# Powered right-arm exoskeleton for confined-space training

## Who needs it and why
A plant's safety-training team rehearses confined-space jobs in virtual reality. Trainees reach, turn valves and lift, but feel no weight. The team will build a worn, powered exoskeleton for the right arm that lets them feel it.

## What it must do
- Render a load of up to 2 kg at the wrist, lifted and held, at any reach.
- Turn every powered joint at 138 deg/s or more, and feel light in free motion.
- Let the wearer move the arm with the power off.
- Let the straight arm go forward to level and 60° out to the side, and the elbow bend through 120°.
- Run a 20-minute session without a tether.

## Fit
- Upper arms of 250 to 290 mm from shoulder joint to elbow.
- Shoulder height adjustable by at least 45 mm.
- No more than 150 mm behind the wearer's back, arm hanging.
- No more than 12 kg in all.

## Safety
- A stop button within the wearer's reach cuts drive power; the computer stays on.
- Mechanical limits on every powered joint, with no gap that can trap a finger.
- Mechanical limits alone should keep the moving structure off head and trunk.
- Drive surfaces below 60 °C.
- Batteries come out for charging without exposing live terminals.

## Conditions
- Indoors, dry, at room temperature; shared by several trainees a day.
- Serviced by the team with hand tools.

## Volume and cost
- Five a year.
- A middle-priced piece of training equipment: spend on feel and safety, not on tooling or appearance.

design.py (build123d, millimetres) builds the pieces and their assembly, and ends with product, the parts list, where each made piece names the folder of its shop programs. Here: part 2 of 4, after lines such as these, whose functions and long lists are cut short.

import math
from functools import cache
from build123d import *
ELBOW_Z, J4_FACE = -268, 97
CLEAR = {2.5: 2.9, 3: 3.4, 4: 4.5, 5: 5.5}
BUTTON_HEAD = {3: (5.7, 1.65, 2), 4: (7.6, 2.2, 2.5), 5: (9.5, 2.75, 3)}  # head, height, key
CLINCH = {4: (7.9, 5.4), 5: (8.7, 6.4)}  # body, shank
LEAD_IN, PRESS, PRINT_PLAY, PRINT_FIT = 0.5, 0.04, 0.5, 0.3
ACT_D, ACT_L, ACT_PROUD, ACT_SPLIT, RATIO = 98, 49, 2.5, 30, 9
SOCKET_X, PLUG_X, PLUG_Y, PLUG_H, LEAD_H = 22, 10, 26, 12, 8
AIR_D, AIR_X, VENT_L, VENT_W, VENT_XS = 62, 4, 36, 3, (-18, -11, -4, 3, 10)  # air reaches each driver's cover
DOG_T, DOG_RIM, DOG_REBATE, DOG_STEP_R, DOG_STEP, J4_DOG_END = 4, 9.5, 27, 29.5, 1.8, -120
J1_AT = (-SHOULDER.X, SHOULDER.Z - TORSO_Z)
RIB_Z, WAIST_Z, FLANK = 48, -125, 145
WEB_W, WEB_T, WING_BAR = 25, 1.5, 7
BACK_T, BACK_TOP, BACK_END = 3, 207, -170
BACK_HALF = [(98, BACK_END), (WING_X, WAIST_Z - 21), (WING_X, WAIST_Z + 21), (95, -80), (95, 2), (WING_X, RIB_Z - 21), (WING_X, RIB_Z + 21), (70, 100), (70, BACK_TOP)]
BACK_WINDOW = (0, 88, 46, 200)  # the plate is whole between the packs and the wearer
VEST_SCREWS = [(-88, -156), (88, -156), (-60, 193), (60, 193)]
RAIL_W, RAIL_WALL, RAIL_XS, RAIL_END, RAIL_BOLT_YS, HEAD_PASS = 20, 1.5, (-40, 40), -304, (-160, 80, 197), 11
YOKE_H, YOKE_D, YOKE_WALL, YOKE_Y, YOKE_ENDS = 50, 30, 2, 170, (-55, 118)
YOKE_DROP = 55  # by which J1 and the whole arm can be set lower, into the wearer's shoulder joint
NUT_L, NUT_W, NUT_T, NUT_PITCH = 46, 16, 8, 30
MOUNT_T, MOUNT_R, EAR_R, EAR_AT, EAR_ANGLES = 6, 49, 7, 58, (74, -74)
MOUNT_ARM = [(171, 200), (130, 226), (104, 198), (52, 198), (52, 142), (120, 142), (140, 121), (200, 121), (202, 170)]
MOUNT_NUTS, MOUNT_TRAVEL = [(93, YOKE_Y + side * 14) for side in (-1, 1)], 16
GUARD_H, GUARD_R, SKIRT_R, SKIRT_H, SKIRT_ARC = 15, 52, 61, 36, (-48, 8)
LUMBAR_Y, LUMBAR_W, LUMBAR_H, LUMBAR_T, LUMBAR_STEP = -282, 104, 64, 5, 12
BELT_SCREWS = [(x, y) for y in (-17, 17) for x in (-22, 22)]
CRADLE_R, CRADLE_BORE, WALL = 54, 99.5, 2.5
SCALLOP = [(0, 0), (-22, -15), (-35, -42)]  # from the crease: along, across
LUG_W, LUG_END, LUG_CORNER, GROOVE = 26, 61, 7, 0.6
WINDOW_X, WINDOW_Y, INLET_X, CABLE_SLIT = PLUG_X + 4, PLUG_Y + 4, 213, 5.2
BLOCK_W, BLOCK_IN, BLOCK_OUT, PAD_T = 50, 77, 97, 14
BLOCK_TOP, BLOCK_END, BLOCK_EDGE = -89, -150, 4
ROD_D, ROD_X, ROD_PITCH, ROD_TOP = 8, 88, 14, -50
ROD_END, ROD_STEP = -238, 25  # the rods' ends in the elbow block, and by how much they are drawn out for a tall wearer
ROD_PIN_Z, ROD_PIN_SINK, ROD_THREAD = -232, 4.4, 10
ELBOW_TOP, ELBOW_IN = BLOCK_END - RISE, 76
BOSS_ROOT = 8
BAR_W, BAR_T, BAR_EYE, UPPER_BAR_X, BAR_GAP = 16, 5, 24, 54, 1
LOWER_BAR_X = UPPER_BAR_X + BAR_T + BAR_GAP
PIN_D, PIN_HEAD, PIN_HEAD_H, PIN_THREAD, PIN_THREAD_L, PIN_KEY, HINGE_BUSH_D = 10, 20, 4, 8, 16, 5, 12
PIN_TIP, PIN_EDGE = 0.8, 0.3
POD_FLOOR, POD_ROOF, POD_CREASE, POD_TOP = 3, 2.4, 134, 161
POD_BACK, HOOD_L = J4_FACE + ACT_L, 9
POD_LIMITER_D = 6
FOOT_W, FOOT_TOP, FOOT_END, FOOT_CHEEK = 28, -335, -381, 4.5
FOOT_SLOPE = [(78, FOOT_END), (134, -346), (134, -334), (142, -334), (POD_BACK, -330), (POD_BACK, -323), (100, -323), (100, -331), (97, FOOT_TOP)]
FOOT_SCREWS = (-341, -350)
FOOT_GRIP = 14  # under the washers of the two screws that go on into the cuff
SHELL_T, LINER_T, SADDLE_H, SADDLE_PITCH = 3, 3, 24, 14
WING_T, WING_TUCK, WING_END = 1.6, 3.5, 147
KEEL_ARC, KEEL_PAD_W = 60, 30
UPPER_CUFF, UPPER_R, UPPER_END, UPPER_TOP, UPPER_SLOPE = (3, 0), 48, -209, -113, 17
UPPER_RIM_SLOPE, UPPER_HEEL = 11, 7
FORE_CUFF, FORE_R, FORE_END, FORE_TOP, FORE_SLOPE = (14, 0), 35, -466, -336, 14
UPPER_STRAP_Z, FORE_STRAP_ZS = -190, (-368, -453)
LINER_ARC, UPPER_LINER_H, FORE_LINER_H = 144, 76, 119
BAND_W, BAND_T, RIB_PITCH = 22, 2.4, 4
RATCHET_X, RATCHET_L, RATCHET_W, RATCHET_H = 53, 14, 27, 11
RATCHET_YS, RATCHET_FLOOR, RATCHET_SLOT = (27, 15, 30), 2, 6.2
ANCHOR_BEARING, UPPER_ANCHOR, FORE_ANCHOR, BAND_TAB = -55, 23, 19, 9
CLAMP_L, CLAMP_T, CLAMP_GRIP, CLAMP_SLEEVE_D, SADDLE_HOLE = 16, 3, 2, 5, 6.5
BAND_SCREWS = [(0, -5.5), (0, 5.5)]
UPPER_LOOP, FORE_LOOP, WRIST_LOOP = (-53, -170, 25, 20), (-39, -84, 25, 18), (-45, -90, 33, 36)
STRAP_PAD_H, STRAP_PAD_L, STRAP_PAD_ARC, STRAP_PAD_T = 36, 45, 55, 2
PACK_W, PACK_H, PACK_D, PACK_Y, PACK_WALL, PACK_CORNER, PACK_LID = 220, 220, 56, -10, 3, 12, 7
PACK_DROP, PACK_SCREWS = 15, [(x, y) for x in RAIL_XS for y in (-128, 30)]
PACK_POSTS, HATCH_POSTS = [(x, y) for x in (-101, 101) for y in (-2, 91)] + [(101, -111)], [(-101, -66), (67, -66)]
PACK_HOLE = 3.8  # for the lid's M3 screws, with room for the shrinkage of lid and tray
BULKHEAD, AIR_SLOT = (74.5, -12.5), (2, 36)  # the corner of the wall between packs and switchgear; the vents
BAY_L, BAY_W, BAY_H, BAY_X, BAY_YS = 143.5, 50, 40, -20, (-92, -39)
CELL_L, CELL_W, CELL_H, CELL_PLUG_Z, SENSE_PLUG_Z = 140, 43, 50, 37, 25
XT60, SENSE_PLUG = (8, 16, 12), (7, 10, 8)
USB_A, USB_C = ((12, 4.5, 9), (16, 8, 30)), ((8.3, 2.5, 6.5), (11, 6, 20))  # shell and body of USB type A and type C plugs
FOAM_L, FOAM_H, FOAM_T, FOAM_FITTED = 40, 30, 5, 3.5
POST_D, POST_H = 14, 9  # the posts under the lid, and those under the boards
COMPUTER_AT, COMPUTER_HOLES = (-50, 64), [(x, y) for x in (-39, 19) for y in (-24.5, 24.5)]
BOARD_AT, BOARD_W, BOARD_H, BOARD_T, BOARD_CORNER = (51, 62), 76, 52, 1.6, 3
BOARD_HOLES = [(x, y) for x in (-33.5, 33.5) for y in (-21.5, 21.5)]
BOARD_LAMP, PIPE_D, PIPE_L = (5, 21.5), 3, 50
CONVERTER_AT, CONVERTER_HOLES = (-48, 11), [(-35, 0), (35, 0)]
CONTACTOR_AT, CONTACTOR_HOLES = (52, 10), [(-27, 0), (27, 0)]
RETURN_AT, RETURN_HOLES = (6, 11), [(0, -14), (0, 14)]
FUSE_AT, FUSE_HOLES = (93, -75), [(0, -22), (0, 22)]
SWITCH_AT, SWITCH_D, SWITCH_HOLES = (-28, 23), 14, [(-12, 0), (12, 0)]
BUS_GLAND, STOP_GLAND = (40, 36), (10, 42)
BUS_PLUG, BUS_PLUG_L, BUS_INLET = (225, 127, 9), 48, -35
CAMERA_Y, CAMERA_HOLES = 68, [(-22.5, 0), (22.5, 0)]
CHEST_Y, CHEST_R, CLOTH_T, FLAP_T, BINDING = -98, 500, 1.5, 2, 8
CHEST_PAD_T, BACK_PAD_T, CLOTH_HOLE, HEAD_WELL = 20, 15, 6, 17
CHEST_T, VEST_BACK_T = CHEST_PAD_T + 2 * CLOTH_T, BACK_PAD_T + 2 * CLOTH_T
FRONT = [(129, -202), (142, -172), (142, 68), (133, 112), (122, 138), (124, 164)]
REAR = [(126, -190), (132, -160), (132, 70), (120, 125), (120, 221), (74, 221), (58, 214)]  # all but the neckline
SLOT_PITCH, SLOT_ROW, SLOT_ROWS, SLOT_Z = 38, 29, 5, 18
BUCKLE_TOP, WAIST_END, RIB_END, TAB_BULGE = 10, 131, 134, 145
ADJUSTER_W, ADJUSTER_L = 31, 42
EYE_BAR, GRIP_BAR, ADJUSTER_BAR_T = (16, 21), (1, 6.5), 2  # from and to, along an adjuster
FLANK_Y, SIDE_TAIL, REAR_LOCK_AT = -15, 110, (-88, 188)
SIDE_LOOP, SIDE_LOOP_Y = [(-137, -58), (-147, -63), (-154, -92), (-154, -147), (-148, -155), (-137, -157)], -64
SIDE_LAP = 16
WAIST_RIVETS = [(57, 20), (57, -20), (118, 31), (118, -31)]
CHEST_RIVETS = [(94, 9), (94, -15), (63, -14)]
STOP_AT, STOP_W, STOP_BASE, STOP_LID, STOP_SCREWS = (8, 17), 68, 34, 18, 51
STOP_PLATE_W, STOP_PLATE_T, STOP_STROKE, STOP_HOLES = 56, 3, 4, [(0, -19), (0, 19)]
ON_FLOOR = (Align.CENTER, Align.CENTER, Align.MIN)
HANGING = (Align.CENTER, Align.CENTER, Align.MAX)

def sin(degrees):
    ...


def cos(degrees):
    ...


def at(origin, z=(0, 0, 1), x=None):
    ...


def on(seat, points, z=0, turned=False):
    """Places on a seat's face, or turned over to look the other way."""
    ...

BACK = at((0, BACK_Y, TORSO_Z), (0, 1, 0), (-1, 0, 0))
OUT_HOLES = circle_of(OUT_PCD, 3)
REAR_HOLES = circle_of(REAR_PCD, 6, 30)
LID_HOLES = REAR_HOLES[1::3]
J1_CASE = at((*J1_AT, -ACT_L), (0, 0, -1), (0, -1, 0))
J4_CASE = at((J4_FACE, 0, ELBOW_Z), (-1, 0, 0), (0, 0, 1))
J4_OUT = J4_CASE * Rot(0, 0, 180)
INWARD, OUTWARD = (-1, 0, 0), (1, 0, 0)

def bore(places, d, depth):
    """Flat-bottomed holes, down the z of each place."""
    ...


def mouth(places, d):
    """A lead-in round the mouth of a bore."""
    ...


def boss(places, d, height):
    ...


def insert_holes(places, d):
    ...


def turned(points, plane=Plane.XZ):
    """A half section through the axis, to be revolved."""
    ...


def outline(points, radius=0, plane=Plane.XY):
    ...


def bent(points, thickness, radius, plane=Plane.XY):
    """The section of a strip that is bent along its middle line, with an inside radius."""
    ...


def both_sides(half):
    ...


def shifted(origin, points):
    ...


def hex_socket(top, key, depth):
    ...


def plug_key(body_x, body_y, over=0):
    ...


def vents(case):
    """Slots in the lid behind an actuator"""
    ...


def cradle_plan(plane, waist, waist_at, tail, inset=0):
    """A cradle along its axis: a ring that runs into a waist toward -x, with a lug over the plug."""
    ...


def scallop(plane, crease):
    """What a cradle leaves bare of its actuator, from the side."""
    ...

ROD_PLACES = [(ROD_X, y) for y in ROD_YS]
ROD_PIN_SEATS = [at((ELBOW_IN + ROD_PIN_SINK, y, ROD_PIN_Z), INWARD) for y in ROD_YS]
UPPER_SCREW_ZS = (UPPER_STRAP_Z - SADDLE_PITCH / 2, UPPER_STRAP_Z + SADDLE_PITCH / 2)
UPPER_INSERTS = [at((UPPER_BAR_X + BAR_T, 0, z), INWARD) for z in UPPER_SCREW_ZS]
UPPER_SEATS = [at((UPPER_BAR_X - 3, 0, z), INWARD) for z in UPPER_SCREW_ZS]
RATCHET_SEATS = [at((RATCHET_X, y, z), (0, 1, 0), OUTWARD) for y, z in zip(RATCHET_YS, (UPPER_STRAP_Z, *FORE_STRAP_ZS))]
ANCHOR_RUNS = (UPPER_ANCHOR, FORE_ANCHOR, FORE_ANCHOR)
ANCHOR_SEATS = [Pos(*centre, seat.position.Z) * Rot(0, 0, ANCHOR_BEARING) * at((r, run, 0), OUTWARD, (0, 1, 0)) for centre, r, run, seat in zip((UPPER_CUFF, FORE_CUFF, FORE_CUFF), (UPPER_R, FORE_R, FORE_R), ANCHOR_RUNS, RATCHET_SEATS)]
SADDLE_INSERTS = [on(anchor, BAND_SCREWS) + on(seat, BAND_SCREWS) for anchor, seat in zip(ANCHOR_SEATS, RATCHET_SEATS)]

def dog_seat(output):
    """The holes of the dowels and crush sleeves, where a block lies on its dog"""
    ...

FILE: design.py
def make_elbow_block():
    thick = J4_FACE - ELBOW_IN
    with BuildPart() as block:
        with BuildSketch(Plane.YZ.offset(ELBOW_IN)):
            with Locations((0, ELBOW_Z)):
                Circle(BLOCK_W / 2)
                Rectangle(BLOCK_W, ELBOW_TOP - ELBOW_Z, align=(Align.CENTER, Align.MIN))
        extrude(amount=thick)
        fillet([e for e in block.edges().filter_by(Axis.X, reverse=True) if e.center().Z < ELBOW_TOP - 1], BLOCK_EDGE)
        with Locations((ELBOW_IN, 0, UPPER_STRAP_Z)):
            Box(ELBOW_IN - UPPER_BAR_X - BAR_T, BAR_W, SADDLE_H, align=(Align.MAX, Align.CENTER, Align.CENTER))
        # the cuff's boss has a round root on both sides
        fillet([block.edges().filter_by(Axis.Z).sort_by_distance((ELBOW_IN, side * BAR_W / 2, UPPER_STRAP_Z))[0] for side in (-1, 1)], BOSS_ROOT)
        rebate = [(BLOCK_W, -1), (BLOCK_W, DOG_T), (-DOG_REBATE, DOG_T), (-DOG_REBATE - DOG_T - 1, -1)]
        extrude(outline(rebate, 0, Plane(J4_OUT * Plane.XZ.location)), BLOCK_W, both=True, mode=Mode.SUBTRACT)
        dog_seat(J4_OUT)
        bore(on(J4_OUT, OUT_HOLES, thick), BUTTON_HEAD[5][0] + 2 * PRINT_PLAY, thick - DOG_T - PAD_T)
        bore(on(Pos(), ROD_PLACES, ELBOW_TOP), ROD_D + 0.1, ELBOW_TOP - ROD_END)
        mouth(on(Pos(), ROD_PLACES, ELBOW_TOP), ROD_D + 0.1)
        # the rods' screws go in the lower row for a short arm, and in the upper one for a long arm
        seats = [Pos(0, 0, step) * seat for step in (0, ROD_STEP) for seat in ROD_PIN_SEATS]
        bore(seats, CLEAR[4], 14)
        bore([place * Pos(0, 0, ROD_PIN_SINK) for place in seats], 7.6, ROD_PIN_SINK)
        insert_holes(UPPER_INSERTS, 4)
    return block.part


def bar_plan(end):
    """A cuff bar from the elbow's eye to its end."""
    with BuildSketch() as plan:
        Circle(BAR_EYE / 2)
        with Locations((end / 2, 0)):
            RectangleRounded(abs(end), BAR_W, 3)
    return plan.sketch


UPPER_BAR_L = UPPER_STRAP_Z + SADDLE_H / 2 - ELBOW_Z
UPPER_BAR_HOLES = [(z - ELBOW_Z, 0) for z in UPPER_SCREW_ZS]
FORE_SCREW_ZS = [z + side * SADDLE_PITCH / 2 for z in FORE_STRAP_ZS for side in (1, -1)]
LOWER_BAR_L = ELBOW_Z - FORE_END
LOWER_BAR_HOLES = [(ELBOW_Z - z, 0) for z in (*FOOT_SCREWS, *FORE_SCREW_ZS)]


def make_upper_bar():
    with BuildPart() as bar:
        extrude(bar_plan(UPPER_BAR_L), BAR_T)
        bore(on(Pos(), UPPER_BAR_HOLES, BAR_T), CLEAR[4], BAR_T)
        bore([Pos(0, 0, BAR_T)], PIN_THREAD + 0.1, BAR_T)
    return bar.part


def make_forearm_bar():
    with BuildPart() as bar:
        extrude(bar_plan(LOWER_BAR_L), BAR_T)
        bore(on(Pos(), LOWER_BAR_HOLES, BAR_T), CLEAR[4], BAR_T)
        bore([Pos(0, 0, BAR_T)], HINGE_BUSH_D, BAR_T)
    return bar.part


PIN_RUN = BAR_GAP + BAR_T + 0.4
PIN_RUN_D = PIN_D - 0.05


def make_hinge_pin():
    """Its shoulder seats on the upper bar, so that the nut leaves the hinge free."""
    top, shank = PIN_RUN + PIN_HEAD_H, PIN_THREAD / 2
    with BuildPart() as pin:
        revolve(turned([(0, -PIN_THREAD_L), (shank - PIN_TIP, -PIN_THREAD_L), (shank, PIN_TIP - PIN_THREAD_L), (shank, 0), (PIN_RUN_D / 2 - PIN_EDGE, 0), (PIN_RUN_D / 2, PIN_EDGE), (PIN_RUN_D / 2, PIN_RUN), (PIN_HEAD / 2, PIN_RUN), (PIN_HEAD / 2, top - LEAD_IN), (PIN_HEAD / 2 - LEAD_IN, top), (0, top)]))
        hex_socket(top, PIN_KEY, PIN_HEAD_H)
        bore([Pos(0, 0, top)], PIN_KEY, PIN_HEAD_H + 1)
    return pin.part


def keel_face(shell_r):
    return (shell_r - SHELL_T) * cos(KEEL_ARC / 2)


def keel(centre, shell_r, z):
    """A flat inside a cuff, which thickens the shell where its saddle bends it most"""
    with BuildSketch(Plane(Pos(*centre, z))) as plan:
        Circle(shell_r - WING_T / 2)
        with Locations((keel_face(shell_r), 0)):
            Rectangle(shell_r, 2 * shell_r, align=(Align.MIN, Align.CENTER), mode=Mode.INTERSECT)
    return plan.sketch


def on_anchor(k, along, above=0):
    """A point of the plan, from the screws of anchor k."""
    return tuple((ANCHOR_SEATS[k] * Pos(along, 0, above)).position)[:2]


def saddle(k, centre):
    """The top of the block by which a cuff lies on its bar. It carries the anchor of band k behind and its ratchet in front"""
    inner, outer, seat = RATCHET_X - RATCHET_L / 2, RATCHET_X + RATCHET_L / 2, RATCHET_SEATS[k].position
    plan = [centre, on_anchor(k, 3 - ANCHOR_RUNS[k]), on_anchor(k, BAND_TAB), (outer, -BAR_W / 2), (outer, seat.Y), (inner, seat.Y), (inner, 0)]
    return outline(plan, 0, Plane.XY.offset(seat.Z + SADDLE_H / 2))


def elbow_window(y, z, way):
    """Under its strap, a cuff's front is cut away toward the elbow, so that both cuffs pass at full bend"""
    with Locations((0, y, z)):
        Box(4 * UPPER_R, UPPER_R, 2 * UPPER_R, align=(Align.CENTER, Align.MIN, way), mode=Mode.SUBTRACT)


def make_upper_cuff():
    low, height = UPPER_END - UPPER_HEEL, UPPER_TOP - UPPER_END + UPPER_HEEL + 20
    with BuildPart() as cuff:
        with Locations((*UPPER_CUFF, low)):
            Cylinder(UPPER_R, height, align=ON_FLOOR)
        extrude(saddle(0, UPPER_CUFF), SADDLE_H, dir=(0, 0, -1))
        with Locations((UPPER_BAR_X, 0, UPPER_STRAP_Z)):
            Box(2 * BAR_T, BAR_W + PRINT_FIT, SADDLE_H, align=(Align.MIN, Align.CENTER, Align.CENTER), mode=Mode.SUBTRACT)
        bore([Pos(*UPPER_CUFF, 0)], 2 * (UPPER_R - SHELL_T), -low)
        extrude(keel(UPPER_CUFF, UPPER_R, low), height)
        split(bisect_by=Plane((*UPPER_CUFF, UPPER_TOP), z_dir=(-sin(UPPER_SLOPE), 0, cos(UPPER_SLOPE))), keep=Keep.BOTTOM)
        split(bisect_by=Plane((*UPPER_CUFF, UPPER_END), z_dir=(0, -sin(UPPER_RIM_SLOPE), cos(UPPER_RIM_SLOPE))))
        # the opening in front, through which the arm goes in
        with BuildSketch(Plane.XZ):
            with BuildLine():
                Polyline((5, -142), (9, low), (17, low), (29, -118), (42, -95), (-30, -95), (-30, -119), (-16, -119))
                RadiusArc((-16, -119), (5, -142), 22)
            make_face()
        extrude(amount=-2 * UPPER_R, mode=Mode.SUBTRACT)
        elbow_window(RATCHET_YS[0] + RATCHET_SLOT - BAND_T / 2, UPPER_STRAP_Z + SADDLE_H / 2, Align.MAX)
        bore(UPPER_SEATS, CLEAR[4], 10)
        # counterbores, and holes for the driver in the far wall, under the strap
        bore([place * Rot(180, 0, 0) for place in UPPER_SEATS], 8.2, 3 * UPPER_R)
        bore(SADDLE_INSERTS[0], 4, SADDLE_HOLE)
    return cuff.part


# Forearm

FOOT_INSERTS = [at((LOWER_BAR_X + BAR_T, 0, z), INWARD) for z in FOOT_SCREWS]
FORE_INSERTS = [at((LOWER_BAR_X, 0, z), OUTWARD) for z in FORE_SCREW_ZS]
FOOT_SEATS = [at((LOWER_BAR_X + BAR_T + FOOT_GRIP, 0, z), OUTWARD) for z in FORE_SCREW_ZS[:2]]
POD_PLAN = Plane((0, 0, ELBOW_Z), x_dir=(0, 0, 1), z_dir=OUTWARD)
POD_INLET = at((POD_BACK + LEAD_H, CRADLE_R * sin(45), ELBOW_Z + CRADLE_R * cos(45)), (0, 1, 1), INWARD)


def hood_plan(plane, hollow=False):
    """The lug on the pod's rim."""
    with BuildSketch(plane) as plan:
        RectangleRounded(LUG_END, LUG_W, LUG_CORNER, align=(Align.MIN, Align.CENTER))
        if hollow:
            RectangleRounded(LUG_END - WALL, LUG_W - 2 * WALL, LUG_CORNER - WALL, align=(Align.MIN, Align.CENTER), mode=Mode.SUBTRACT)
        Circle(CRADLE_R - 2, mode=Mode.SUBTRACT)
    return plan.sketch


def make_elbow_pod():
    front, cheek = POD_CREASE + SCALLOP[2][0] + 1, LOWER_BAR_X + BAR_T - FOOT_CHEEK
    with BuildPart() as pod:
        extrude(cradle_plan(POD_PLAN.offset(front), FOOT_W, -60, -62), POD_BACK + POD_FLOOR - front, dir=OUTWARD)
        extrude(scallop(Plane.XZ.shift_origin((0, 0, ELBOW_Z)), POD_CREASE), 2 * CRADLE_R, both=True, mode=Mode.SUBTRACT)
        extrude(outline([(cheek, FOOT_TOP), (cheek, FOOT_END), *FOOT_SLOPE], 0, Plane.XZ), FOOT_W / 2, both=True)
        # the forearm bar is keyed in a slot along the whole foot, under four screws
        with Locations((cheek, 0, FOOT_END)):
            Box(FOOT_CHEEK, BAR_W + PRINT_FIT, FOOT_TOP - FOOT_END, align=(Align.MIN, Align.CENTER, Align.MIN), mode=Mode.SUBTRACT)
        insert_holes(FOOT_INSERTS, 4)
        bore(FOOT_SEATS, CLEAR[4], FOOT_GRIP)
        with BuildSketch(Plane.YZ.offset(FOOT_SEATS[0].position.X)):
            with Locations((0, FOOT_END)):
                SlotCenterToCenter(2 * (FORE_SCREW_ZS[0] - FOOT_END), 9 + PRINT_PLAY, rotation=90)
        extrude(amount=ACT_L, mode=Mode.SUBTRACT)
        extrude(hood_plan(POD_PLAN.offset(POD_CREASE), hollow=True), HOOD_L, dir=INWARD)
        bore([J4_CASE], ACT_D + PRINT_FIT, ACT_L)
        bore(on(J4_CASE, REAR_HOLES, -ACT_L), POD_LIMITER_D, POD_FLOOR)
        bore([J4_CASE * Pos(AIR_X, 0, -ACT_L)], AIR_D, POD_FLOOR)
    return pod.part


def make_pod_lid():
    seats = on(J4_CASE, LID_HOLES, J4_FACE - POD_TOP, True)
    base, height = POD_PLAN.offset(POD_BACK + POD_FLOOR), POD_TOP - POD_BACK - POD_FLOOR
    with BuildPart() as lid:
        with Locations(base):
            Cylinder(CRADLE_R, height, align=ON_FLOOR)
        chamfer(lid.edges().group_by(Axis.X)[-1], 4)
        with Locations(base):
            Cylinder(CRADLE_R - WALL, height - 6, align=ON_FLOOR, mode=Mode.SUBTRACT)
        with Locations(base.offset(height - 6)):
            Cone(CRADLE_R - WALL, CRADLE_R - 6, 6 - POD_ROOF, align=ON_FLOOR, mode=Mode.SUBTRACT)
        extrude(hood_plan(base), height - 4)
        vents(J4_CASE)
        boss([place * Pos(0, 0, -1) for place in seats], 12, height - 1)
        bore(seats, CLEAR[4], height)
        bore(seats, 8, 5)
        with Locations(POD_INLET):
            Cylinder(3.5, 16, mode=Mode.SUBTRACT)
            Box(LEAD_H, CABLE_SLIT, 16, align=(Align.MIN, Align.CENTER, Align.CENTER), mode=Mode.SUBTRACT)
        bore([POD_INLET * Pos(0, 0, -WALL - 0.2)], 9, 5)
    return lid.part


def make_forearm_cuff():
    """A stiff keel with two thin wings. Empty, they curl up; 17 N spreads them for the arm, and round one of 95 they are strained 1%."""
    x, y = FORE_CUFF
    with BuildPart() as cuff:
        with BuildSketch(Plane.XY.offset(FORE_END)):
            # the inner wing slides under the outer one as the straps close
            with BuildLine():
                CenterArc(FORE_CUFF, FORE_R - WING_T / 2, 180, 288)
                CenterArc((x - WING_TUCK, y), FORE_R - WING_T / 2 - WING_TUCK, 180, -85)
            trace(line_width=WING_T)
        extrude(amount=FORE_TOP - FORE_END + 12)
        extrude(keel(FORE_CUFF, FORE_R, FORE_END), FORE_TOP - FORE_END + 12)
        split(bisect_by=Plane((*FORE_CUFF, FORE_TOP), z_dir=(0, sin(FORE_SLOPE), cos(FORE_SLOPE))), keep=Keep.BOTTOM)
        sill = FORE_STRAP_ZS[0] - STRAP_PAD_H / 2 - 2
        elbow_window(RATCHET_YS[1] + RATCHET_SLOT - BAND_T / 2 - STRAP_PAD_T, sill, Align.MIN)
        # beside the window, the inner wing ends square
        with Locations(Pos(x - WING_TUCK, y, sill) * Rot(0, 0, WING_END)):
            Box(FORE_R, FORE_R / 2, 2 * FORE_R, align=(Align.MIN, Align.MAX, Align.MIN), mode=Mode.SUBTRACT)
        with BuildPart():
            # the upper saddle grows out of the shell at 45 degrees
            flare = RATCHET_X + RATCHET_L / 2 - x - FORE_R + 5
            extrude(saddle(1, FORE_CUFF), SADDLE_H + flare, dir=(0, 0, -1))
            with Locations((x, y, FORE_STRAP_ZS[0] + SADDLE_H / 2)):
                Cone(FORE_R - 1, FORE_R - 1 + SADDLE_H + flare, SADDLE_H + flare, align=HANGING, mode=Mode.INTERSECT)
            extrude(saddle(2, FORE_CUFF), FORE_STRAP_ZS[1] + SADDLE_H / 2 - FORE_END, dir=(0, 0, -1))
            bore([Pos(x, y, 0)], 2 * FORE_R - SHELL_T, -FORE_END)
        insert_holes(FORE_INSERTS, 4)
        bore(SADDLE_INSERTS[1] + SADDLE_INSERTS[2], 4, SADDLE_HOLE)
    return cuff.part


def make_liner(r, height):
    with BuildPart() as liner:
        revolve(turned([(r - LINER_T, 0), (r, 0), (r, height), (r - LINER_T, height)]), revolution_arc=LINER_ARC)
    return liner.part


def make_upper_liner():
    return make_liner(UPPER_R - SHELL_T, UPPER_LINER_H)


def make_forearm_liner():
    return make_liner(FORE_R - WING_T, FORE_LINER_H)


def make_keel_pad():
    with BuildPart() as pad:
        with BuildSketch():
            RectangleRounded(FORE_LINER_H, KEEL_PAD_W, 3)
        extrude(amount=LINER_T)
    return pad.part


def make_band(k, loop, tail, lift=0):
    """A toothed band: from its anchor behind the bar, round the cuff in a slack loop, and out through the ratchet."""
    inner, rear, *radii = loop
    slot, exit_x, z = RATCHET_YS[k] + RATCHET_SLOT, RATCHET_X + RATCHET_L / 2, RATCHET_SEATS[k].position.Z
    with BuildLine() as path:
        FilletPolyline(on_anchor(k, BAND_TAB, BAND_T / 2), on_anchor(k, -ANCHOR_RUNS[k], BAND_T / 2), (inner, rear), (inner, slot), (exit_x, slot), radius=[BAND_W, *radii])
    wire = path.wire()
    stations = [n * RIB_PITCH / wire.length for n in range(8, int(wire.length / RIB_PITCH))]
    ribs = [at(wire @ t + Vector(-(wire % t).Y, (wire % t).X) * BAND_T / 2, x=wire % t) for t in stations]
    ribs += [Pos(x, slot + BAND_T / 2) for x in range(round(exit_x) + 2, tail - 2, RIB_PITCH)]
    top = z + (tail - exit_x) * sin(lift) / cos(lift)
    with BuildPart() as band:
        with BuildSketch(Plane.XY.offset(z)):
            trace(path.edges(), line_width=BAND_T)
        extrude(amount=BAND_W / 2, both=True)
        extrude(outline([(exit_x, z - BAND_W / 2), (tail, top - BAND_W / 2 + 3), (tail, top + BAND_W / 2 - 3), (exit_x, z + BAND_W / 2)], 0, Plane.XZ.offset(-slot)), BAND_T / 2, both=True)
        with BuildSketch(Plane.XY.offset(z)):
            with Locations(*ribs):
                Rectangle(1.4, 1.2)
        extrude(amount=3 * BAND_W, both=True, mode=Mode.SUBTRACT)
        bore(on(ANCHOR_SEATS[k], BAND_SCREWS, BAND_T), CLAMP_SLEEVE_D, BAND_T)
    return band.part


def make_strap_clamp():
    with BuildPart() as clamp:
        with BuildSketch():
            RectangleRounded(CLAMP_L, BAND_W, 2)
        extrude(amount=CLAMP_T)
        bore(on(Pos(), BAND_SCREWS, CLAMP_T), CLEAR[3], CLAMP_T)
    return clamp.part


def make_strap_pad():
    """Rides on the forearm strap by a keeper; its origin is the centre of the strap's front bend."""
    def layer(inner, outer, start, arc):
        section = [(inner, -STRAP_PAD_H / 2), (outer, -STRAP_PAD_H / 2), (outer, STRAP_PAD_H / 2), (inner, STRAP_PAD_H / 2)]
        return turned(section, Plane.XZ.rotated((0, 0, 90 + start))), Axis.Z, arc

    under, over = FORE_LOOP[3] - BAND_T / 2, FORE_LOOP[3] + BAND_T / 2
    with BuildPart() as pad:
        revolve(*layer(under, over, 0, STRAP_PAD_ARC))
        with Locations((0, under)):
            Box(STRAP_PAD_L, BAND_T, STRAP_PAD_H, align=(Align.MIN, Align.MIN, Align.CENTER))
        Box(4 * FORE_R, 4 * FORE_R, BAND_W, mode=Mode.SUBTRACT)
        revolve(*layer(under - STRAP_PAD_T, under, 0, STRAP_PAD_ARC))
        with Locations((0, under)):
            Box(STRAP_PAD_L, STRAP_PAD_T, STRAP_PAD_H, align=(Align.MIN, Align.MAX, Align.CENTER))
        revolve(*layer(over, over + 1.5, 10, 30))
    return pad.part


def make_ratchet():
    """Two screws hold its base."""
    with BuildPart() as ratchet:
        Box(RATCHET_L, RATCHET_W, RATCHET_H, align=ON_FLOOR)
        with Locations((-3, 0, RATCHET_H)):
            Box(RATCHET_L + 4, RATCHET_W, RATCHET_H - RATCHET_SLOT - BAND_T / 2, align=HANGING)
        chamfer(ratchet.edges().filter_by(Axis.X).group_by(Axis.Z)[-1], 3)
        with Locations((0, 0, RATCHET_SLOT)):
            Box(3 * RATCHET_L, BAND_W, BAND_T + 0.2, mode=Mode.SUBTRACT)
        with Locations((-9.5, 0, RATCHET_H), (-6, 0, RATCHET_H)):
            Box(1.5, BAND_W - 4, 1.6, mode=Mode.SUBTRACT)
        bore(on(Pos(), BAND_SCREWS, RATCHET_H), BUTTON_HEAD[3][0] + PRINT_FIT, RATCHET_H - RATCHET_FLOOR)
        bore(on(Pos(), BAND_SCREWS, RATCHET_H), CLEAR[3], RATCHET_H)
    return ratchet.part


# Back frame and spine

EARS = [(J1_AT[0] + EAR_AT * cos(a), J1_AT[1] + EAR_AT * sin(a)) for a in EAR_ANGLES]
J1_HOLES = [(J1_AT[0] + y, J1_AT[1] + x) for x, y in REAR_HOLES]
J1_SOCKET = (J1_AT[0], J1_AT[1] - SOCKET_X)
J1_CLIP = at((J1_AT[0], 136, MOUNT_T), x=(0, -1, 0))
RAIL_BOLTS = [(x, y) for x in RAIL_XS for y in RAIL_BOLT_YS]
TRAY_BOLTS = shifted((0, -PACK_DROP), PACK_SCREWS)
LUMBAR_BOLT_YS = (LUMBAR_Y - LUMBAR_STEP, LUMBAR_Y + LUMBAR_STEP)
LUMBAR_HOLES = [(x, k * LUMBAR_STEP) for x in RAIL_XS for k in range(-2, 3)]
NUT_HOLES = [(-NUT_PITCH / 2, 0), (NUT_PITCH / 2, 0)]
YOKE_SCREWS = [(x, YOKE_Y + along) for x in RAIL_XS for along, _ in NUT_HOLES]
MOUNT_SCREWS = [hole for nut in MOUNT_NUTS for hole in shifted(nut, NUT_HOLES)]
RAIL_SLOT_Y, RAIL_SLOT_L = YOKE_Y - YOKE_DROP / 2, NUT_PITCH + YOKE_DROP + 5


def make_back_plate():
    """Carries the vest; the side straps pull on its four wings."""
    with BuildPart() as plate:
        with BuildSketch():
            add(outline(both_sides(BACK_HALF), 8))
            with Locations(BACK_WINDOW[:2]):
                RectangleRounded(*BACK_WINDOW[2:], 15, mode=Mode.SUBTRACT)
            with Locations(*((side * (FLANK - WING_BAR / 2 - 2), y) for side in (-1, 1) for y in (RIB_Z, WAIST_Z))):
                SlotCenterToCenter(WEB_W, 4, rotation=90, mode=Mode.SUBTRACT)
        extrude(amount=BACK_T)
        bore(on(Pos(), VEST_SCREWS + RAIL_BOLTS, BACK_T), CLINCH[5][1], BACK_T)
        bore(on(Pos(), TRAY_BOLTS, BACK_T), CLINCH[4][1], BACK_T)
    return plate.part


def make_spine_rail():
    """Takes the arm's moment from the yoke down to the belt. Its screws tighten on the front wall, through holes in the rear one."""
    bolts = [(0, y) for y in RAIL_BOLT_YS + LUMBAR_BOLT_YS]
    with BuildPart() as rail:
        with BuildSketch(Plane.XZ.offset(-BACK_TOP)):
            with Locations((0, RAIL_W / 2)):
                Rectangle(RAIL_W, RAIL_W)
                Rectangle(RAIL_W - 2 * RAIL_WALL, RAIL_W - 2 * RAIL_WALL, mode=Mode.SUBTRACT)
        extrude(amount=BACK_TOP - RAIL_END)
        bore(on(Pos(), bolts, RAIL_W), CLEAR[5], RAIL_W)
        bore(on(Pos(), bolts, RAIL_W), HEAD_PASS, RAIL_WALL)
        bore(on(Pos(), [(0, y) for _, y in TRAY_BOLTS[:2]], RAIL_W), CLEAR[4], RAIL_W)
        with BuildSketch(Plane.XY.offset(RAIL_W)):
            with Locations((0, RAIL_SLOT_Y)):
                SlotOverall(RAIL_SLOT_L, CLEAR[5], rotation=90)
        extrude(amount=-RAIL_WALL, mode=Mode.SUBTRACT)
    return rail.part

def make_yoke():
    """Carries J1 across both rails, and slides down their slots when its four screws are loosened."""
    with BuildPart() as yoke:
        with BuildSketch(Plane.YZ.offset(YOKE_ENDS[0])):
            with Locations((YOKE_Y, YOKE_D / 2)):
                Rectangle(YOKE_H, YOKE_D)
                Rectangle(YOKE_H - 2 * YOKE_WALL, YOKE_D - 2 * YOKE_WALL, mode=Mode.SUBTRACT)
        extrude(amount=YOKE_ENDS[1] - YOKE_ENDS[0])
        bore(on(Pos(), YOKE_SCREWS, YOKE_D), CLEAR[5], YOKE_D)
        bore(on(Pos(), YOKE_SCREWS, YOKE_D), HEAD_PASS, YOKE_WALL)
        bore(on(Pos(), MOUNT_SCREWS, YOKE_D), CLEAR[5], YOKE_WALL)
    return yoke.part


def make_nut_bar():
    with BuildPart() as bar:
        with BuildSketch():
            RectangleRounded(NUT_L, NUT_W, 2)
        extrude(amount=NUT_T)
        bore(on(Pos(), NUT_HOLES, NUT_T), 5, NUT_T)
    return bar.part


def make_lumbar_plate():
    """Five holes for each rail set the length of the back."""
    with BuildPart() as plate:
        with BuildSketch():
            RectangleRounded(LUMBAR_W, LUMBAR_H, 8)
        extrude(amount=LUMBAR_T)
        bore(on(Pos(), LUMBAR_HOLES + BELT_SCREWS, LUMBAR_T), 5, LUMBAR_T)
    return plate.part


def make_j1_bracket():
    """Its slots let it move out for a wider shoulder."""
    with BuildPart() as bracket:
        with BuildSketch():
            add(outline(MOUNT_ARM, 8))
            with Locations(J1_AT):
                Circle(MOUNT_R)
            with Locations(Pos(*J1_AT) * Rot(0, 0, EAR_ANGLES[0]) * Pos(EAR_AT - 10, 0)):
                SlotCenterToCenter(20, 2 * EAR_R)
            with Locations(*shifted((-MOUNT_TRAVEL / 2, 0), MOUNT_NUTS)):
                SlotCenterToCenter(NUT_PITCH + MOUNT_TRAVEL, CLEAR[5], mode=Mode.SUBTRACT)
            with Locations((J1_AT[0], J1_AT[1] + 12)):
                Circle(20, mode=Mode.SUBTRACT)
            with Locations(J1_SOCKET):
                RectangleRounded(WINDOW_Y, WINDOW_X, 2, mode=Mode.SUBTRACT)
        extrude(amount=MOUNT_T)
        bore(on(Pos(), J1_HOLES + EARS, MOUNT_T), CLEAR[4], MOUNT_T)
    return bracket.part


def make_j1_guard():
    """Covers the plug behind J1; its skirt keeps the harness off the turning link."""
    ears = [(x - J1_AT[0], y - J1_AT[1]) for x, y in EARS]
    with BuildPart() as guard:
        with BuildSketch():
            Circle(GUARD_R)
            for angle in EAR_ANGLES:
                with Locations(Rot(0, 0, angle) * Pos(EAR_AT - 5, 0)):
                    SlotCenterToCenter(10, 2 * EAR_R - 2)
        extrude(amount=GUARD_H)
        skirt = [(GUARD_R - 1, GUARD_H), (GUARD_R - 1, -SKIRT_H), (SKIRT_R - 4, -SKIRT_H), (SKIRT_R, 6 - SKIRT_H), (SKIRT_R, GUARD_H)]
        revolve(turned(skirt, Plane(Rot(0, 0, SKIRT_ARC[0]) * Plane.XZ.location)), revolution_arc=SKIRT_ARC[1] - SKIRT_ARC[0])
        Cylinder(GUARD_R - WALL - 1, GUARD_H - WALL, align=ON_FLOOR, mode=Mode.SUBTRACT)
        with Locations((-6, -GUARD_R, 0)):
            Box(28, 16, 9, align=ON_FLOOR, mode=Mode.SUBTRACT)
        with Locations(Rot(0, 0, BUS_INLET) * Pos(GUARD_R, 0, 9)):
            Box(30, 11, SKIRT_H + 9, align=HANGING, mode=Mode.SUBTRACT)
        vents(Pos(-J1_AT[0], -J1_AT[1]) * J1_CASE)
        # a post keeps the plugs in their sockets
        boss([Pos(0, -SOCKET_X, GUARD_H)], 9, GUARD_H + MOUNT_T - PLUG_H - 0.6)
        insert_holes(on(Pos(), ears, 0, True), 4)
    return guard.part


# Backpack

PACK_FLOOR = PACK_WALL + 2
UNIT_POSTS = shifted(BOARD_AT, BOARD_HOLES) + shifted(CONVERTER_AT, CONVERTER_HOLES) + shifted(CONTACTOR_AT, CONTACTOR_HOLES) + shifted(RETURN_AT, RETURN_HOLES) + shifted(FUSE_AT, FUSE_HOLES)
COMPUTER_POSTS = shifted(COMPUTER_AT, COMPUTER_HOLES)
SWITCH_SEAT = at((PACK_W / 2, *SWITCH_AT), OUTWARD, (0, 1, 0))
GLAND_SEATS = [at((PACK_W / 2, *BUS_GLAND), OUTWARD), at((STOP_GLAND[0], PACK_Y + PACK_H / 2, STOP_GLAND[1]), (0, 1, 0))]
LID_TOP, BEAM_Z = PACK_D + PACK_LID, PACK_D + 0.6
CAMERA_LEAD = (-80, CAMERA_Y)
PIPE_SEAT = Pos(*BOARD_AT, LID_TOP) * Pos(*BOARD_LAMP)
COMPUTER_PORT, CAMERA_PORT = at((43.5, -1, 14), OUTWARD, (0, 1, 0)), at((-45, 0, 12.5), INWARD, (0, 1, 0))
PAD_SEATS = [
    *(at((0, side * BAY_W / 2, BAY_H / 2), (0, -side, 0), OUTWARD) for side in (-1, 1)),
    at((-CELL_L / 2 - FOAM_FITTED, 0, BAY_H / 2), OUTWARD, (0, 1, 0)),
    at((FOAM_L - CELL_L / 2, 0, BEAM_Z - PACK_WALL), (0, 0, -1), OUTWARD),
]
CELL_SOCKET, SENSE_SOCKET = (at((CELL_L / 2, 0, z), OUTWARD, (0, 0, 1)) for z in (CELL_PLUG_Z, SENSE_PLUG_Z))


def pack_plan(z, inset=0):
    with BuildSketch(Plane.XY.offset(z)) as plan:
        with Locations((0, PACK_Y)):
            RectangleRounded(PACK_W - 2 * inset, PACK_H - 2 * inset, PACK_CORNER - inset)
    return plan.sketch


def battery_room(z, grown):
    """The corner of the backpack that the bulkhead shuts off."""
    with BuildSketch(Plane.XY.offset(z)) as plan:
        with Locations((BULKHEAD[0] + grown, BULKHEAD[1] + grown)):
            Rectangle(PACK_W, PACK_H, align=Align.MAX)
    return plan.sketch


def switch_slot(inset=0):
    """The main switch goes down it, and a tongue of the lid fills it again."""
    with BuildSketch(Plane(SWITCH_SEAT)) as slot:
        Rectangle(SWITCH_D + PRINT_PLAY - 2 * inset, PACK_D - SWITCH_AT[1], align=(Align.CENTER, Align.MIN))
        Circle((SWITCH_D + PRINT_PLAY) / 2, mode=Mode.SUBTRACT if inset else Mode.ADD)
    return slot.sketch


def make_backpack_tray():
    """Flame-retardant. A bulkhead up to the lid parts the packs from the switchgear, and only their leads pass it."""
    with BuildPart() as tray:
        extrude(pack_plan(0), PACK_D)
        extrude(pack_plan(PACK_WALL, PACK_WALL), PACK_D, mode=Mode.SUBTRACT)
        with BuildPart():
            extrude(battery_room(0, PACK_WALL / 2), PACK_D)
            extrude(battery_room(0, -PACK_WALL / 2), PACK_D, mode=Mode.SUBTRACT)
            extrude(pack_plan(0), PACK_D, mode=Mode.INTERSECT)
        with BuildSketch():
            with Locations(*PACK_SCREWS[::2]):
                RectangleRounded(16, 20, 5)
        extrude(amount=PACK_WALL)
        with BuildSketch(Plane.XY.offset(PACK_WALL)):
            with Locations(*((BAY_X, y) for y in BAY_YS)):
                Rectangle(BAY_L + 2 * PACK_WALL, BAY_W + 2 * PACK_WALL)
                Rectangle(BAY_L, BAY_W, mode=Mode.SUBTRACT)
        extrude(amount=BAY_H)
        with Locations(*((BAY_X + BAY_L / 2, y, 20) for y in BAY_YS)):
            Box(3 * PACK_WALL, 26, BAY_H, align=ON_FLOOR, mode=Mode.SUBTRACT)
        boss(on(Pos(), PACK_POSTS + HATCH_POSTS, PACK_D), POST_D, PACK_D)
        boss(on(Pos(), PACK_SCREWS, PACK_FLOOR), 11, PACK_FLOOR)
        boss(on(Pos(), UNIT_POSTS + COMPUTER_POSTS, POST_H), 8, POST_H)
        bore(on(Pos(), PACK_SCREWS, PACK_FLOOR), CLEAR[4], PACK_FLOOR)
        insert_holes(on(Pos(), PACK_POSTS, PACK_D), 3)
        insert_holes(on(Pos(), HATCH_POSTS, PACK_D), 4)
        bore(on(Pos(), UNIT_POSTS, POST_H), 4, POST_H - 1.5)
        insert_holes(on(Pos(), COMPUTER_POSTS, POST_H), 2.5)
        extrude(switch_slot(), -PACK_WALL, mode=Mode.SUBTRACT)
        bore(on(SWITCH_SEAT, SWITCH_HOLES), CLEAR[3], PACK_WALL)
        bore(GLAND_SEATS, 12.4, PACK_WALL)
        for y in BAY_YS:
            wall = at((BULKHEAD[0] + PACK_WALL / 2, y, PACK_WALL), OUTWARD, (0, 1, 0))
            bore(on(wall, [(side * XT60[1] / 4, CELL_PLUG_Z) for side in (-1, 1)]), 4.5, PACK_WALL)
            bore(on(wall, [(0, SENSE_PLUG_Z)]), 3, PACK_WALL)
        # air comes in at the bottom and the side and leaves over the computer; no slot lies over a stud
        with Locations(*((x, PACK_Y - PACK_H / 2, PACK_D / 2) for x in (80, 85, 90)), *((x, PACK_Y + PACK_H / 2, PACK_D / 2) for x in range(-88, -10, 6))):
            Box(AIR_SLOT[0], 2 * PACK_WALL, AIR_SLOT[1], mode=Mode.SUBTRACT)
        with Locations(*((-PACK_W / 2, y, PACK_D / 2) for y in range(10, 62, 6))):
            Box(2 * PACK_WALL, *AIR_SLOT, mode=Mode.SUBTRACT)
    return tray.part


def pack_roof(side, posts):
    """The hatch (-1) or the lid (1). The seam between them lies on the bulkhead, and each has a rim along it."""
    rim, keep = PACK_WALL + 1, Mode.SUBTRACT if side > 0 else Mode.INTERSECT
    with BuildPart() as roof:
        extrude(pack_plan(PACK_D), PACK_LID)
        chamfer(roof.edges().group_by(Axis.Z)[-1], 3)
        extrude(battery_room(PACK_D, side * PRINT_PLAY / 2), PACK_LID, mode=keep)
        with BuildPart(mode=Mode.SUBTRACT):
            extrude(pack_plan(PACK_D, rim), PACK_LID - PACK_WALL)
            extrude(battery_room(PACK_D, side * rim), PACK_LID, mode=keep)
        boss(on(Pos(), posts, LID_TOP - PACK_WALL), POST_D, PACK_LID - PACK_WALL)
    return roof.part


def make_battery_hatch():
    """Comes off by two thumb screws, so that the packs go to their balancing charger while every stud stays shut in."""
    with BuildPart() as hatch:
        add(pack_roof(-1, HATCH_POSTS))
        # a beam over each pack carries its top pad
        with Locations(*((PACK_WALL - PACK_W / 2, y, BEAM_Z) for y in BAY_YS)):
            Box(PACK_W / 2 + BULKHEAD[0] - 2 * PACK_WALL, FOAM_H, LID_TOP - BEAM_Z - 1, align=(Align.MIN, Align.CENTER, Align.MIN))
        bore(on(Pos(), HATCH_POSTS, LID_TOP), CLEAR[4], PACK_LID)
        # a failing pack vents between the beams, away from the wearer
        with BuildSketch(Plane.XY.offset(LID_TOP)):
            with Locations((BAY_X, sum(BAY_YS) / 2)):
                with GridLocations(10, 0, 13, 1):
                    SlotOverall(18, AIR_SLOT[0], rotation=90)
        extrude(amount=-PACK_LID, mode=Mode.SUBTRACT)
    return hatch.part


def make_backpack_lid():
    """Shut over the switchgear, the main switch and the fuse."""
    with BuildPart() as lid:
        add(pack_roof(1, PACK_POSTS))
        extrude(switch_slot(PRINT_FIT), -PACK_WALL)
        bore(on(Pos(), PACK_POSTS, LID_TOP), PACK_HOLE, PACK_LID)
        bore(on(Pos(0, CAMERA_Y), CAMERA_HOLES, LID_TOP), CLEAR[3], PACK_LID)
        bore([Pos(*CAMERA_LEAD, LID_TOP)], 12, PACK_LID)
        bore([PIPE_SEAT], PIPE_D, PACK_LID)
    return lid.part


def make_light_pipe():
    """Brings the control board's lamp out through the lid."""
    rod = PIPE_D / 2 - 0.1
    with BuildPart() as pipe:
        revolve(turned([(0, -PIPE_L), (rod, -PIPE_L), (rod, 0), (2.2, 0), (2.2, 0.5), (1.2, 1), (0, 1)]))
    return pipe.part


def make_battery_pad():
    """On both sides, one end and the top of a pack, squeezed 30%."""
    with BuildPart() as pad:
        with BuildSketch():
            RectangleRounded(FOAM_L, FOAM_H, 3)
        extrude(amount=FOAM_T)
    return pad.part


def make_battery():
    with BuildPart() as battery:
        Box(CELL_L, CELL_W, CELL_H, align=ON_FLOOR)
        fillet(battery.edges().filter_by(Axis.X), 3)
        for socket, size in ((CELL_SOCKET, XT60), (SENSE_SOCKET, SENSE_PLUG)):
            extrude(socket * plug_key(*size[:2]), 6.5, dir=INWARD, mode=Mode.SUBTRACT)
    return battery.part


def make_battery_plug(size):
    with BuildPart() as plug:
        Box(*size, align=ON_FLOOR)
        fillet(plug.edges().filter_by(Axis.Z), 1.5)
        extrude(plug_key(*size[:2], PRESS), 6, dir=(0, 0, -1))
    return plug.part


def make_usb_plug(shell, body):
    with BuildPart() as plug:
        Box(*body, align=ON_FLOOR)
        fillet(plug.edges().filter_by(Axis.Z), 2.5)
        Box(shell[0] + PRESS, shell[1] + PRESS, shell[2] - 0.5, align=HANGING)
    return plug.part


def usb_port(place, shell):
    with Locations(place):
        Box(*shell, align=HANGING, mode=Mode.SUBTRACT)


def make_control_board():
    with BuildPart() as board:
        with BuildSketch():
            RectangleRounded(BOARD_W, BOARD_H, BOARD_CORNER)
        extrude(amount=BOARD_T)
        bore(on(Pos(), BOARD_HOLES, BOARD_T), 3.2, BOARD_T)
    return board.part


def make_computer():
    """Raspberry Pi 4 form: 85 x 56, holes on 58 x 49."""
    with BuildPart() as computer:
        with BuildSketch():
            RectangleRounded(85, 56, 3)
        extrude(amount=BOARD_T)
        for x, y, size in ((33, 18, (21, 16, 13.5)), (35, -1, (17, 13, 16)), (35, -19, (17, 13, 16)), (-10, 24.5, (51, 5, 8.5)), (-13, 3, (15, 15, 7)), (-31, -24.5, (9, 7, 3.2))):
            with Locations((x, y, BOARD_T)):
                Box(*size, align=ON_FLOOR)
        bore(on(Pos(), COMPUTER_HOLES, BOARD_T), 2.7, BOARD_T)
        usb_port(COMPUTER_PORT, USB_A[0])
    return computer.part


def make_unit(size, holes, terminals):
    """A potted power part: a body on a flange with two ears, and its terminals on top."""
    along_x = holes[0][1] == 0
    span = abs(holes[0][0] + holes[0][1]) * 2
    with BuildPart() as unit:
        Box(*size, align=ON_FLOOR)
        fillet(unit.edges().filter_by(Axis.Z), 2)
        with BuildSketch():
            SlotCenterToCenter(span, 10, rotation=0 if along_x else 90)
        extrude(amount=BOARD_T)
        boss(on(Pos(), terminals, size[2] + 3), 6, 3)
        bore(on(Pos(), holes, BOARD_T), CLEAR[3], BOARD_T)
    return unit.part


CONVERTER = ((60, 36, 18), CONVERTER_HOLES, [(22, -10), (22, 0), (22, 10), (-22, 10)])
CONTACTOR = ((42, 30, 26), CONTACTOR_HOLES, [(-12, -7), (12, -7), (-6, 8), (6, 8)])  # bus, packs, and the coil's two
RETURN = ((14, 18, 20), RETURN_HOLES, [(0, -4.5), (0, 4.5)])
FUSE = ((18, 34, 16), FUSE_HOLES, [(0, -11), (0, 11)])


def make_main_switch():
    with BuildPart() as switch:
        with Locations((0, 0, -PACK_WALL)):
            Box(34, 26, 22, align=HANGING)
            Cylinder(SWITCH_D / 2, 9, align=ON_FLOOR)
            Box(13, 4, 19, align=ON_FLOOR)
        boss(on(Pos(), [(-9, 0), (9, 0)], -PACK_WALL - 22), 6, 4)
        bore(on(Pos(), SWITCH_HOLES, -PACK_WALL), 3, 8)
    return switch.part


def make_camera():
    """RealSense D435 form: two M3 holes 45 apart in its back take 3 mm of screw."""
    with BuildPart() as camera:
        with BuildSketch():
            SlotOverall(90, 25)
        extrude(amount=25)
        chamfer(camera.edges().group_by(Axis.Z)[-1], 1)
        bore(on(Pos(), [(-32, 0), (-17, 0), (4, 0), (33, 0)], 25), 9, 1)
        bore(on(Pos(), CAMERA_HOLES, 0, True), 3, 4)
        usb_port(CAMERA_PORT, USB_C[0])
    return camera.part


def make_bus_plug():
    """A mated XT90 pair with two signal pins for CAN, by which the arm comes off the backpack."""
    with BuildPart() as plug:
        Box(17, 10, BUS_PLUG_L)
        fillet(plug.edges().filter_by(Axis.Z), 3)
        chamfer(plug.edges().group_by(Axis.Z)[0] + plug.edges().group_by(Axis.Z)[-1], 1.5)
        bore([Pos(0, 0, BUS_PLUG_L / 2), Rot(180, 0, 0) * Pos(0, 0, BUS_PLUG_L / 2)], 6.2, 10)
    return plug.part


# Vest

STOP_SEAT = at((STOP_AT[0], CHEST_Y - CLOTH_T, STOP_AT[1]), (0, -1, 0), (1, 0, 0))
STOP_REAR = -2 * CLOTH_T - 0.8
STOP_CORNERS = [(x * STOP_SCREWS / 2, y * STOP_SCREWS / 2) for x in (-1, 1) for y in (-1, 1)]
VEST_INSIDE = -BACK_T - VEST_BACK_T
CHEST_AXIS = (0, CHEST_Y + CHEST_R)


def chest_shell(shape, start, end):
    """What lies on the curved chest behind an outline, between two heights above the outer cloth."""
    with BuildPart() as shell:
        with Locations(CHEST_AXIS):
            Cylinder(CHEST_R + end, 500)
            Cylinder(CHEST_R + start, 500, mode=Mode.SUBTRACT)
        extrude(shape, 200, dir=(0, -1, 0), mode=Mode.INTERSECT)
    return shell.part


def chest_layer(shape, start, end):
    """The same in cloth or foam, which is cut flat and so has square edges."""
    skin = chest_shell(shape, start, end).faces().filter_by(GeomType.CYLINDER).sort_by(SortBy.AREA)[-2:].sort_by(Axis.Y)[0]
    with BuildPart() as layer:
        thicken(skin, start - end)
    return layer.part


def patch(x0, x1, z0, z1, radius=2):
    return outline([(x0, z0), (x1, z0), (x1, z1), (x0, z1)], radius, Plane.XZ)


def on_chest(x, z, height):
    turn = math.degrees(math.asin(x / (CHEST_R + height)))
    return at((x, CHEST_Y + CHEST_R - (CHEST_R + height) * cos(turn), z), (sin(turn), -cos(turn), 0), (cos(turn), sin(turn), 0))


CAM_BUCKLE = on_chest(-120, 113, 3.3) * Rot(0, 0, 32)
SIDE_ADJUSTER = at((FLANK + WEB_T / 2, FLANK_Y, 0), OUTWARD, (0, 0, 1))
REAR_LOCK = BACK * Pos(*REAR_LOCK_AT, WEB_T - BACK_T)


def panel_plan(half, inset=0, holes=(), hole_d=CLOTH_HOLE):
    with BuildSketch() as plan:
        add(outline(both_sides(half), 14))
        if inset:
            offset(amount=-inset)
        if holes:
            with Locations(*holes):
                Circle(hole_d / 2, mode=Mode.SUBTRACT)
    return plan.sketch


def front_layer(start, end, hole_d=CLOTH_HOLE):
    return chest_layer(Plane.XZ * panel_plan(FRONT, BINDING, shifted(STOP_AT, STOP_HOLES), hole_d), start, end)


def make_front_cloth():
    return front_layer(-CLOTH_T, 0)


def make_front_pad():
    return front_layer(CLOTH_T - CHEST_T, -CLOTH_T, 0.75 * CHEST_PAD_T)


def make_front_lining():
    return front_layer(-CHEST_T, CLOTH_T - CHEST_T, 1.5 * CLOTH_HOLE)


@cache
def front_cushion(inset):
    with BuildPart() as cushion:
        add(chest_layer(Plane.XZ * panel_plan(FRONT, inset), inset - CHEST_T, -inset))
        faces = cushion.faces().sort_by(SortBy.AREA)[-2:]
        fillet(faces[0].edges() + faces[1].edges(), BINDING - 1 - inset)
    return cushion.part


def make_front_binding():
    with BuildPart() as binding:
        add(front_cushion(0))
        add(chest_layer(Plane.XZ * panel_plan(FRONT, BINDING), -CHEST_T - 1, 0.5), mode=Mode.SUBTRACT)
        add(front_cushion(CLOTH_T), mode=Mode.SUBTRACT)
    return binding.part


def make_back_layer(thickness, hole_d=CLOTH_HOLE):
    with BuildPart() as layer:
        extrude(panel_plan(REAR, BINDING, VEST_SCREWS, hole_d), thickness)
    return layer.part


def make_back_cloth():
    """Punched for the nuts that stand out of the back plate"""
    with BuildPart() as cloth:
        add(make_back_layer(CLOTH_T))
        bore(on(Pos(), RAIL_BOLTS + TRAY_BOLTS, CLOTH_T), CLINCH[5][0] + PRINT_FIT, CLOTH_T)
    return cloth.part


def make_back_pad():
    """The screw heads lie deep in its wells, away from the wearer's back"""
    return make_back_layer(BACK_PAD_T, HEAD_WELL)


def make_back_lining():
    return make_back_layer(CLOTH_T, HEAD_WELL)


@cache
def back_cushion(inset):
    with BuildPart() as cushion:
        extrude(Pos(0, 0, inset) * panel_plan(REAR, inset), VEST_BACK_T - 2 * inset)
        fillet(cushion.edges().filter_by(Axis.Z, reverse=True), BINDING - 1 - inset)
    return cushion.part


def make_back_binding():
    with BuildPart() as binding:
        add(back_cushion(0))
        extrude(panel_plan(REAR, BINDING), VEST_BACK_T, mode=Mode.SUBTRACT)
        add(back_cushion(CLOTH_T), mode=Mode.SUBTRACT)
    return binding.part


def make_slot_panel():
    """The laminate that is slit in rows to take pouches."""
    with BuildSketch() as cloth:
        add(outline(both_sides([(134, -54), (134, 66), (127, 103)]), 3))
        with Locations((0, SLOT_Z)):
            with GridLocations(SLOT_PITCH, SLOT_ROW, 7, SLOT_ROWS):
                SlotOverall(30, 5, mode=Mode.SUBTRACT)
        with Locations(*shifted(STOP_AT, STOP_HOLES)):
            Circle(CLOTH_HOLE / 2, mode=Mode.SUBTRACT)
    return chest_layer(Plane.XZ * cloth.sketch, 0, CLOTH_T)


def make_vest_flap():
    return chest_layer(outline(both_sides([(122, -194), (134, -168), (134, -56)]), 5, Plane.XZ), 0, FLAP_T)


def make_flap_band():
    return chest_layer(patch(-133, 133, -86, -57, 3), FLAP_T, 2 * FLAP_T)


def make_flap_hem():
    return chest_layer(outline(both_sides([(120, -193), (126, -180)]), 2, Plane.XZ), FLAP_T, FLAP_T + CLOTH_T)


def make_side_webbing():
    """A loop on the vest's right edge, over the waist strap. Both ends are sewn flat on the binding."""
    (x, top), (_, bottom) = SIDE_LOOP[0], SIDE_LOOP[-1]
    with BuildPart() as webbing:
        add(front_cushion(-CLOTH_T))
        with BuildSketch(Plane.XZ):
            with Locations((x, top + SIDE_LAP / 2 - 3), (x, bottom - SIDE_LAP / 2 + 3)):
                Rectangle(WEB_W, SIDE_LAP, align=(Align.MAX, Align.CENTER))
        extrude(amount=-CHEST_Y, mode=Mode.INTERSECT)
        extrude(bent(SIDE_LOOP, CLOTH_T, 4, Plane.XZ.offset(-SIDE_LOOP_Y)), 12, both=True)
        add(front_cushion(0), mode=Mode.SUBTRACT)
    return webbing.part


def make_waist_webbing():
    return chest_shell(patch(-38, 38, WAIST_Z - 12.5, WAIST_Z + 12.5, 0), FLAP_T, 2 * FLAP_T)


def make_waist_buckle():
    side = [(47, 26), (86, 28), (106, 37), (126, 37), (WAIST_END, 27)]
    with BuildPart() as buckle:
        add(chest_shell(outline([*((x, -z) for x, z in side), *reversed(side)], 4, Plane.XZ), FLAP_T, BUCKLE_TOP))
        add(chest_shell(patch(38.4, 49, -24, 24), FLAP_T, 7))
        add(chest_shell(patch(114, 122, -12, 12, 1), 4, BUCKLE_TOP + 1), mode=Mode.SUBTRACT)
        for z in (-16, 13):
            add(chest_shell(patch(72, 135, z, z + 3, 1), 6, BUCKLE_TOP + 1), mode=Mode.SUBTRACT)
        add(chest_shell(patch(62, 111, -24, 24), 0, 4), mode=Mode.SUBTRACT)
        add(chest_shell(patch(62, 111, -10, 10), 3, 7.5), mode=Mode.SUBTRACT)
        add(chest_shell(patch(52, 69, -15, 15), 0, 7.5), mode=Mode.SUBTRACT)
        bore([on_chest(x, z, BUCKLE_TOP + 0.1) for x, z in WAIST_RIVETS], 3, 6.1)
    return buckle.part


@cache
def make_chest_buckle(side):
    shape = [(54, -19), (96, -23), (RIB_END, -20), (RIB_END, 20), (116, 20), (112, 31), (88, 37), (85, 43), (74, 43), (71, 14)]
    with BuildPart() as buckle:
        add(chest_shell(outline([(side * x, z) for x, z in shape], 2.5, Plane.XZ), CLOTH_T, BUCKLE_TOP))
        for x0, x1, z0, z1, floor in ((120, 127, -12, 12, 4), (100, 138, -16, -13.5, 6), (108, 138, 13.5, 16, 6), (86, 108, 22, 27, 4)):
            add(chest_shell(patch(side * x0, side * x1, z0, z1, 1), floor, BUCKLE_TOP + 1), mode=Mode.SUBTRACT)
        for x0, x1, z0, z1 in ((74, 89, -17, 19), (99, 117, -10, 10)):
            add(chest_shell(patch(side * x0, side * x1, z0, z1), 0, 7.5), mode=Mode.SUBTRACT)
        bore([on_chest(side * x, z, BUCKLE_TOP + 0.1) for x, z in CHEST_RIVETS], 3, 6.1)
    return buckle.part


def make_buckle_pin():
    with BuildPart() as pin:
        Cone(2.6, 1.6, 0.9, align=ON_FLOOR)
        Cylinder(1.5, 6, align=HANGING)
    return pin.part


def make_chest_webbing():
    """Down from the left shoulder pad to its buckle, and across the chest, through the slider, to its loose end."""
    with BuildPart() as webbing:
        add(chest_shell(patch(85, 109, RIB_Z + 29, 157, 0), CLOTH_T, 3.2))
        add(Pos(0, 0, RIB_Z) * make_chest_buckle(1), mode=Mode.SUBTRACT)
        add(chest_shell(patch(-84, 108, 130, 153, 0), 0, 2.5))
        add(chest_shell(outline([(-76, 134), (-70, 113), (-16, 131), (44, 133), (44, 151), (-16, 152)], 0, Plane.XZ), 2, 4.5))
        add(chest_shell(patch(-124, 124, 105, 113, 0), 0, 1.6))
        add(chest_shell(patch(-64, 6, 117, 131, 0), 0, 1.2))
        with BuildPart():
            add(chest_shell(patch(-16.1, -9.9, 132, 151, 0), 4, 9.5))
            add(chest_shell(patch(-14.6, -11.4, 130, 155, 0), 4.4, 8.1), mode=Mode.SUBTRACT)
    return webbing.part


def make_strap_slider():
    with BuildPart() as slider:
        add(chest_shell(patch(-22, -4, 126, 159, 3), 4.5, 8))
        for x in (-19.5, -11.5):
            add(chest_shell(patch(x, x + 5, 130, 155, 1), 4, 9), mode=Mode.SUBTRACT)
    return slider.part


def adjuster_frame(height):
    """Two cheeks, the bar for a sewn eye toward +y, and the bar round which the strap turns back."""
    with BuildPart() as frame:
        with BuildSketch():
            RectangleRounded(ADJUSTER_W, ADJUSTER_L, 2.5)
            Rectangle(WEB_W + PRINT_PLAY, ADJUSTER_L, mode=Mode.SUBTRACT)
        extrude(amount=height)
        for start, end in (EYE_BAR, GRIP_BAR):
            with Locations((0, (start + end) / 2)):
                Box(WEB_W + 1, end - start, ADJUSTER_BAR_T, align=ON_FLOOR)
    return frame.part


def make_cam_buckle():
    bite = ADJUSTER_BAR_T + WEB_T - 0.2
    with BuildPart() as buckle:
        add(adjuster_frame(9))
        extrude(outline([(-14, 4), (0, 4), (GRIP_BAR[0], bite), (GRIP_BAR[1], bite), (11, 5.5), (12, 8), (6, 10.5), (-14, 6)], 0, Plane.YZ), (WEB_W + 1) / 2, both=True)
    return buckle.part


def make_ladder_lock():
    """Its lip presses the tail onto the taut strap"""
    with BuildPart() as lock:
        add(adjuster_frame(5))
        extrude(outline([(-ADJUSTER_L / 2, 3.5), (-12, WEB_T - 0.1), (-7, WEB_T - 0.1), (-7, 5), (-ADJUSTER_L / 2, 5)], 0, Plane.YZ), (WEB_W + 1) / 2, both=True)
    return lock.part


def sewn_eye(centre, bar):
    """A webbing's end, folded round a bar and sewn, in the frame of its adjuster."""
    with BuildPart() as eye:
        with BuildSketch(Plane.YZ):
            with Locations(centre):
                RectangleRounded(bar[0] + 2 * WEB_T, bar[1] + 2 * WEB_T, WEB_T)
                Rectangle(*bar, mode=Mode.SUBTRACT)
        extrude(amount=WEB_W / 2, both=True)
    return eye.part
